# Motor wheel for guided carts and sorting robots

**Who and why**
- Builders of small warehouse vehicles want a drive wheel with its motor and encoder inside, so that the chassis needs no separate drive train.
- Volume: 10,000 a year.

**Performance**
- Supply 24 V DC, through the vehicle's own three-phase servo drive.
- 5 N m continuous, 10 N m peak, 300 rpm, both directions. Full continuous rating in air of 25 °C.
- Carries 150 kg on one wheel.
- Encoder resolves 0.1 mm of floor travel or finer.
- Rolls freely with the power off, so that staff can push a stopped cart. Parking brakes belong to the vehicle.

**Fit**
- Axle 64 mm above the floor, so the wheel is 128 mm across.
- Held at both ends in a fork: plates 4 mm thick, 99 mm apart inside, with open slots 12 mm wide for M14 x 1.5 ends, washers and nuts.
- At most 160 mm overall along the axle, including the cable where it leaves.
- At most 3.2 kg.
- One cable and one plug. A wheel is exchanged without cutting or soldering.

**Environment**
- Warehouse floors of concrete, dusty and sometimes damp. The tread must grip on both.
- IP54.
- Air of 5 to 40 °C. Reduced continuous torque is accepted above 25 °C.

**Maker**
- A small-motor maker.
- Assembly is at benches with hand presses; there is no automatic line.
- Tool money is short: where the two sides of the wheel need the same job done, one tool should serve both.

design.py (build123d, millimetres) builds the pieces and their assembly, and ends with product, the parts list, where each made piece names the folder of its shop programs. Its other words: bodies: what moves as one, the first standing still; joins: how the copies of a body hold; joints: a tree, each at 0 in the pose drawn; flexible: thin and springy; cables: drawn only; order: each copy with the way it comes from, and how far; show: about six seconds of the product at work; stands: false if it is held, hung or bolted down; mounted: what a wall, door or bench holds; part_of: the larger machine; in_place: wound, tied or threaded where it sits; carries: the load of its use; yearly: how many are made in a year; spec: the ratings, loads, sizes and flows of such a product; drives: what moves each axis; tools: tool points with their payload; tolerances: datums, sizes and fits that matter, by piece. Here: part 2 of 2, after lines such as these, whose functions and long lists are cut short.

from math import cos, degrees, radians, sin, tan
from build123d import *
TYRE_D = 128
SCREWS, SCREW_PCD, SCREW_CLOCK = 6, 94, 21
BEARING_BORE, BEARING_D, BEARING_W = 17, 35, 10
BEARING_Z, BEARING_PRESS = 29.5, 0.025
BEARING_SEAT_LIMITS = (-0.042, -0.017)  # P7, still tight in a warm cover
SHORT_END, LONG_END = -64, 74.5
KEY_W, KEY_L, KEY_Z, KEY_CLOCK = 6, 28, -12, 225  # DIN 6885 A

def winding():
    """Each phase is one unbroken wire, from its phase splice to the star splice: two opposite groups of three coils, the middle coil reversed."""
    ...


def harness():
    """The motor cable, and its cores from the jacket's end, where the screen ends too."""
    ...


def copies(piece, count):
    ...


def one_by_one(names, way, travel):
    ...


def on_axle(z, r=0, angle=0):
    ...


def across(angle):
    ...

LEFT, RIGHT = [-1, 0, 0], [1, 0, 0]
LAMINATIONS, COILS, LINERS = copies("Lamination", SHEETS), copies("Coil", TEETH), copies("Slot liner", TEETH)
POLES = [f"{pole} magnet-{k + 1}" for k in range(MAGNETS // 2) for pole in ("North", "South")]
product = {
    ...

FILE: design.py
    "joins": [
        ["Stator carrier-1", "Shaft-1", "press"], ["Key-1", "Shaft-1", "press"],
        *[[a, b, "glue"] for a, b in zip(LAMINATIONS, LAMINATIONS[1:])], [LAMINATIONS[-1], "Stator carrier-1", "glue"],
        # Varnish bonds insulators, liners and coils into one block with the stack; one seam of each is listed
        ["End insulator-1", LAMINATIONS[0], "glue"], ["End insulator-2", LAMINATIONS[-1], "glue"],
        *[[liner, "End insulator-2", "glue"] for liner in LINERS],
        *[[coil, "End insulator-2", "glue"] for coil in COILS],
        *[[splice, "Stator carrier-1", "glue"] for splice in (*copies("Phase splice", 3), "Star splice-1")],
        # The Hall sensors are also glued in their slot mouths, and the thermistor to its coil
        *[[part, "Hall board-1", "solder"] for part in (*copies("Hall sensor", 3), "Thermistor-1", "Signal socket-1", "Read head-1")],
        # The plug holds by its contacts' friction and a ridge
        ["Signal plug-1", "Signal socket-1", "press"],
        ["Window potting-1", "Shaft-1", "glue"], ["Guard sleeve-1", "Window potting-1", "glue"],
        *[[f"Joint sealant-{k}", part, "glue"] for k in (1, 2) for part in ("Rotor ring-1", f"Cover-{k}")],
        ["Tyre-1", "Rotor ring-1", "overmould"],
        *[[magnet, "Rotor ring-1", "glue"] for magnet in POLES],
        *[[f"{part}-{k}", f"Cover-{k}", "press"] for part in ("Bearing outer ring", "Lip seal") for k in (1, 2)],
        ["Disc hub-1", "Cover-2", "glue"], ["Code disc-1", "Disc hub-1", "glue"],
    ],
    "tolerances": {"Cover": {"features": [{"at": [(BEARING_D - BEARING_PRESS) / 2, 0, BEARING_Z + BEARING_W / 2],
                                           "size": [round(limit + BEARING_PRESS, 3) for limit in BEARING_SEAT_LIMITS], "ra": 0.8}]}},
    "joints": [{"name": "wheel", "type": "hinge", "on": "stator", "moves": "wheel", "at": on_axle(0), "axis": RIGHT}],
    "drives": [{"joint": "wheel", "by": ["Coil-1", "North magnet-1"], "rated": 5, "peak": 10, "speed": 1800, "brake": False}],
    "tools": [{"on": "Shaft-1", "at": on_axle(0), "payload_kg": 150}],
    # Supply, all from the vehicle's servo drive through the motor plug; fuse, contactor and stop button are the vehicle's.
    #   24 V bus, three phases: 7.5 A rms rated, 16 A at peak; yellow, green and blue cores of 1 mm2 to the phase splices.
    #   5 V, 70 mA, and ground: signal cores to J1 of the Hall board.
    #   Hall sensors U, V, W: open collector with pull-ups, by J1 to the drive's Hall inputs. They have their phases' colours (yellow,
    #   green, blue), and running in that order each is high while the voltage from its phase to the next is positive.
    #   Read head A and B: through a 32 mA Schmitt buffer and 47 ohm, by J1 to the drive's encoder inputs.
    #   Thermistor: two cores from J1 to the drive's temperature input, which cuts the current back at 115 C of the winding,
    #   with the board near 105. Rated torque loses 40 W, and brings the carrier to about 90 C in air of 25. The drive brakes electrically.
    #   Screen: round the nine signal cores, earthed at the drive only, by its own contact of the motor plug.
    # Links and leads lie on the coil ends, 3 or more from all that turns, and are laced and varnished there; the cord isn't drawn
    "cables": harness() + winding(),
    "order": [
        {"put": ["Shaft-1"]},
        {"put": ["Key-1"], "from": across(KEY_CLOCK), "travel": 10},
        # The cable goes in first, with its sleeve: its cores are drawn out of the window, and the shaft is potted window up.
        {"put": ["Guard sleeve-1"], "in_place": "threaded"},
        {"put": ["Window potting-1"], "in_place": "poured"},
        {"group": "wound stator", "steps": [
            {"put": ["Stator carrier-1"]},
            *one_by_one(LAMINATIONS[::-1], LEFT, 42),
            {"put": ["End insulator-1"], "from": LEFT, "travel": 15},
            {"put": ["End insulator-2"], "from": RIGHT, "travel": 15},
            {"put": LINERS, "from": RIGHT, "travel": 50},
            *[{"put": [coil], "in_place": "wound"} for coil in COILS],
            {"put": ["Star splice-1"], "from": LEFT, "travel": 25},
        ]},
        # The three phase cores lie along the shaft, and pass through a window of the carrier as it goes on.
        {"put": ["@wound stator"], "from": LEFT, "travel": 95},
        # Core and winding lead stand up side by side, clear of the coil ends, to be crimped; then the splice is turned down into its window.
        {"put": copies("Phase splice", 3), "from": LEFT, "travel": 25},
        {"group": "Hall board", "steps": [
            {"put": ["Hall board-1"]},
            {"put": ["Read head-1"], "from": RIGHT, "travel": 10},
            {"put": ["Signal socket-1", *copies("Hall sensor", 3), "Thermistor-1"], "from": LEFT, "travel": 10},
            # The signal contacts are latched into their plug after the threading, and it goes in while the board is held clear.
            {"put": ["Signal plug-1"], "from": LEFT, "travel": 6},
        ]},
        {"put": ["@Hall board"], "from": RIGHT, "travel": 65},
        {"put": copies("Board screw", 3), "from": RIGHT, "travel": 15},
        {"group": "rotor", "steps": [
            # The tyre is vulcanised on the ring in its mould, before the magnets go in
            {"group": "tyred ring", "steps": [{"put": ["Rotor ring-1"]}, {"put": ["Tyre-1"], "from": RIGHT, "travel": 55}]},
            {"put": ["@tyred ring"]},
            # North and south by turns: each magnet pulls itself against the one before, and the last closes the ring.
            *one_by_one(POLES, RIGHT, 50),
            {"group": "plain cover", "steps": [
                {"put": ["Cover-1"]},
                {"put": ["Lip seal-1"], "from": RIGHT, "travel": 30},
                {"put": ["Bearing outer ring-1", "Bearing inner ring-1"], "from": RIGHT, "travel": 25},
            ]},
            {"put": ["Joint sealant-1"], "in_place": "poured"},
            {"put": ["@plain cover"], "from": LEFT, "travel": 20},
            {"put": copies("Cover screw", SCREWS), "from": LEFT, "travel": 20},
        ]},
        {"put": ["Shim-1"], "from": LEFT, "travel": 40},
        # A press holds rotor and shaft in line against the magnets' pull. Its pilot, of the journal's size and 45 long, is screwed on the
        # short end: the bearing rides on it for 27 before the magnets reach the stack, and the seal never meets thread or shoulder.
        {"put": ["@rotor"], "from": LEFT, "travel": 95},
        {"group": "cable cover", "steps": [
            {"put": ["Cover-2"]},
            {"put": ["Lip seal-2"], "from": LEFT, "travel": 30},
            {"put": ["Bearing outer ring-2", "Bearing inner ring-2"], "from": LEFT, "travel": 25},
            {"put": ["Disc hub-1"], "from": LEFT, "travel": 20},
            {"put": ["Code disc-1"], "from": LEFT, "travel": 20},
        ]},
        {"put": ["Joint sealant-2"], "in_place": "poured"},
        # A hollow pilot covers the long end's thread and slot for this.
        {"put": ["@cable cover"], "from": RIGHT, "travel": 60},
        {"put": copies("Cover screw", 2 * SCREWS)[SCREWS:], "from": RIGHT, "travel": 20},
        *one_by_one(["Washer-1", "Nut-1"], LEFT, 20),
        *one_by_one(["Washer-2", "Nut-2"], RIGHT, 30),
        # The plug comes moulded on the cable: board, cover, washer and nut have passed over it
        {"put": ["Motor plug-1"], "from": across(0), "travel": 10},
    ],
    "show": [{"move": {"wheel": 720}, "seconds": 2.5}, {"move": {"wheel": 630}, "seconds": 1}, {"move": {"wheel": 0}, "seconds": 2.5}],
    "stands": False,
    "mounted": ["Shaft-1"],
    "part_of": "guided cart",
    "carries": [{"on": ["Tyre-1"], "newtons": 1470, "way": [0, 0, 1]}],
    "spec": {"grams": 2800, "size": [LONG_END - SHORT_END, None, TYRE_D], "mates": [["Shaft-1", "M14x1.5"]],
             "volts": 24, "watts": 157, "ip": 54, "loads": [{"joint": "wheel", "newton_metres": 10}]},
}
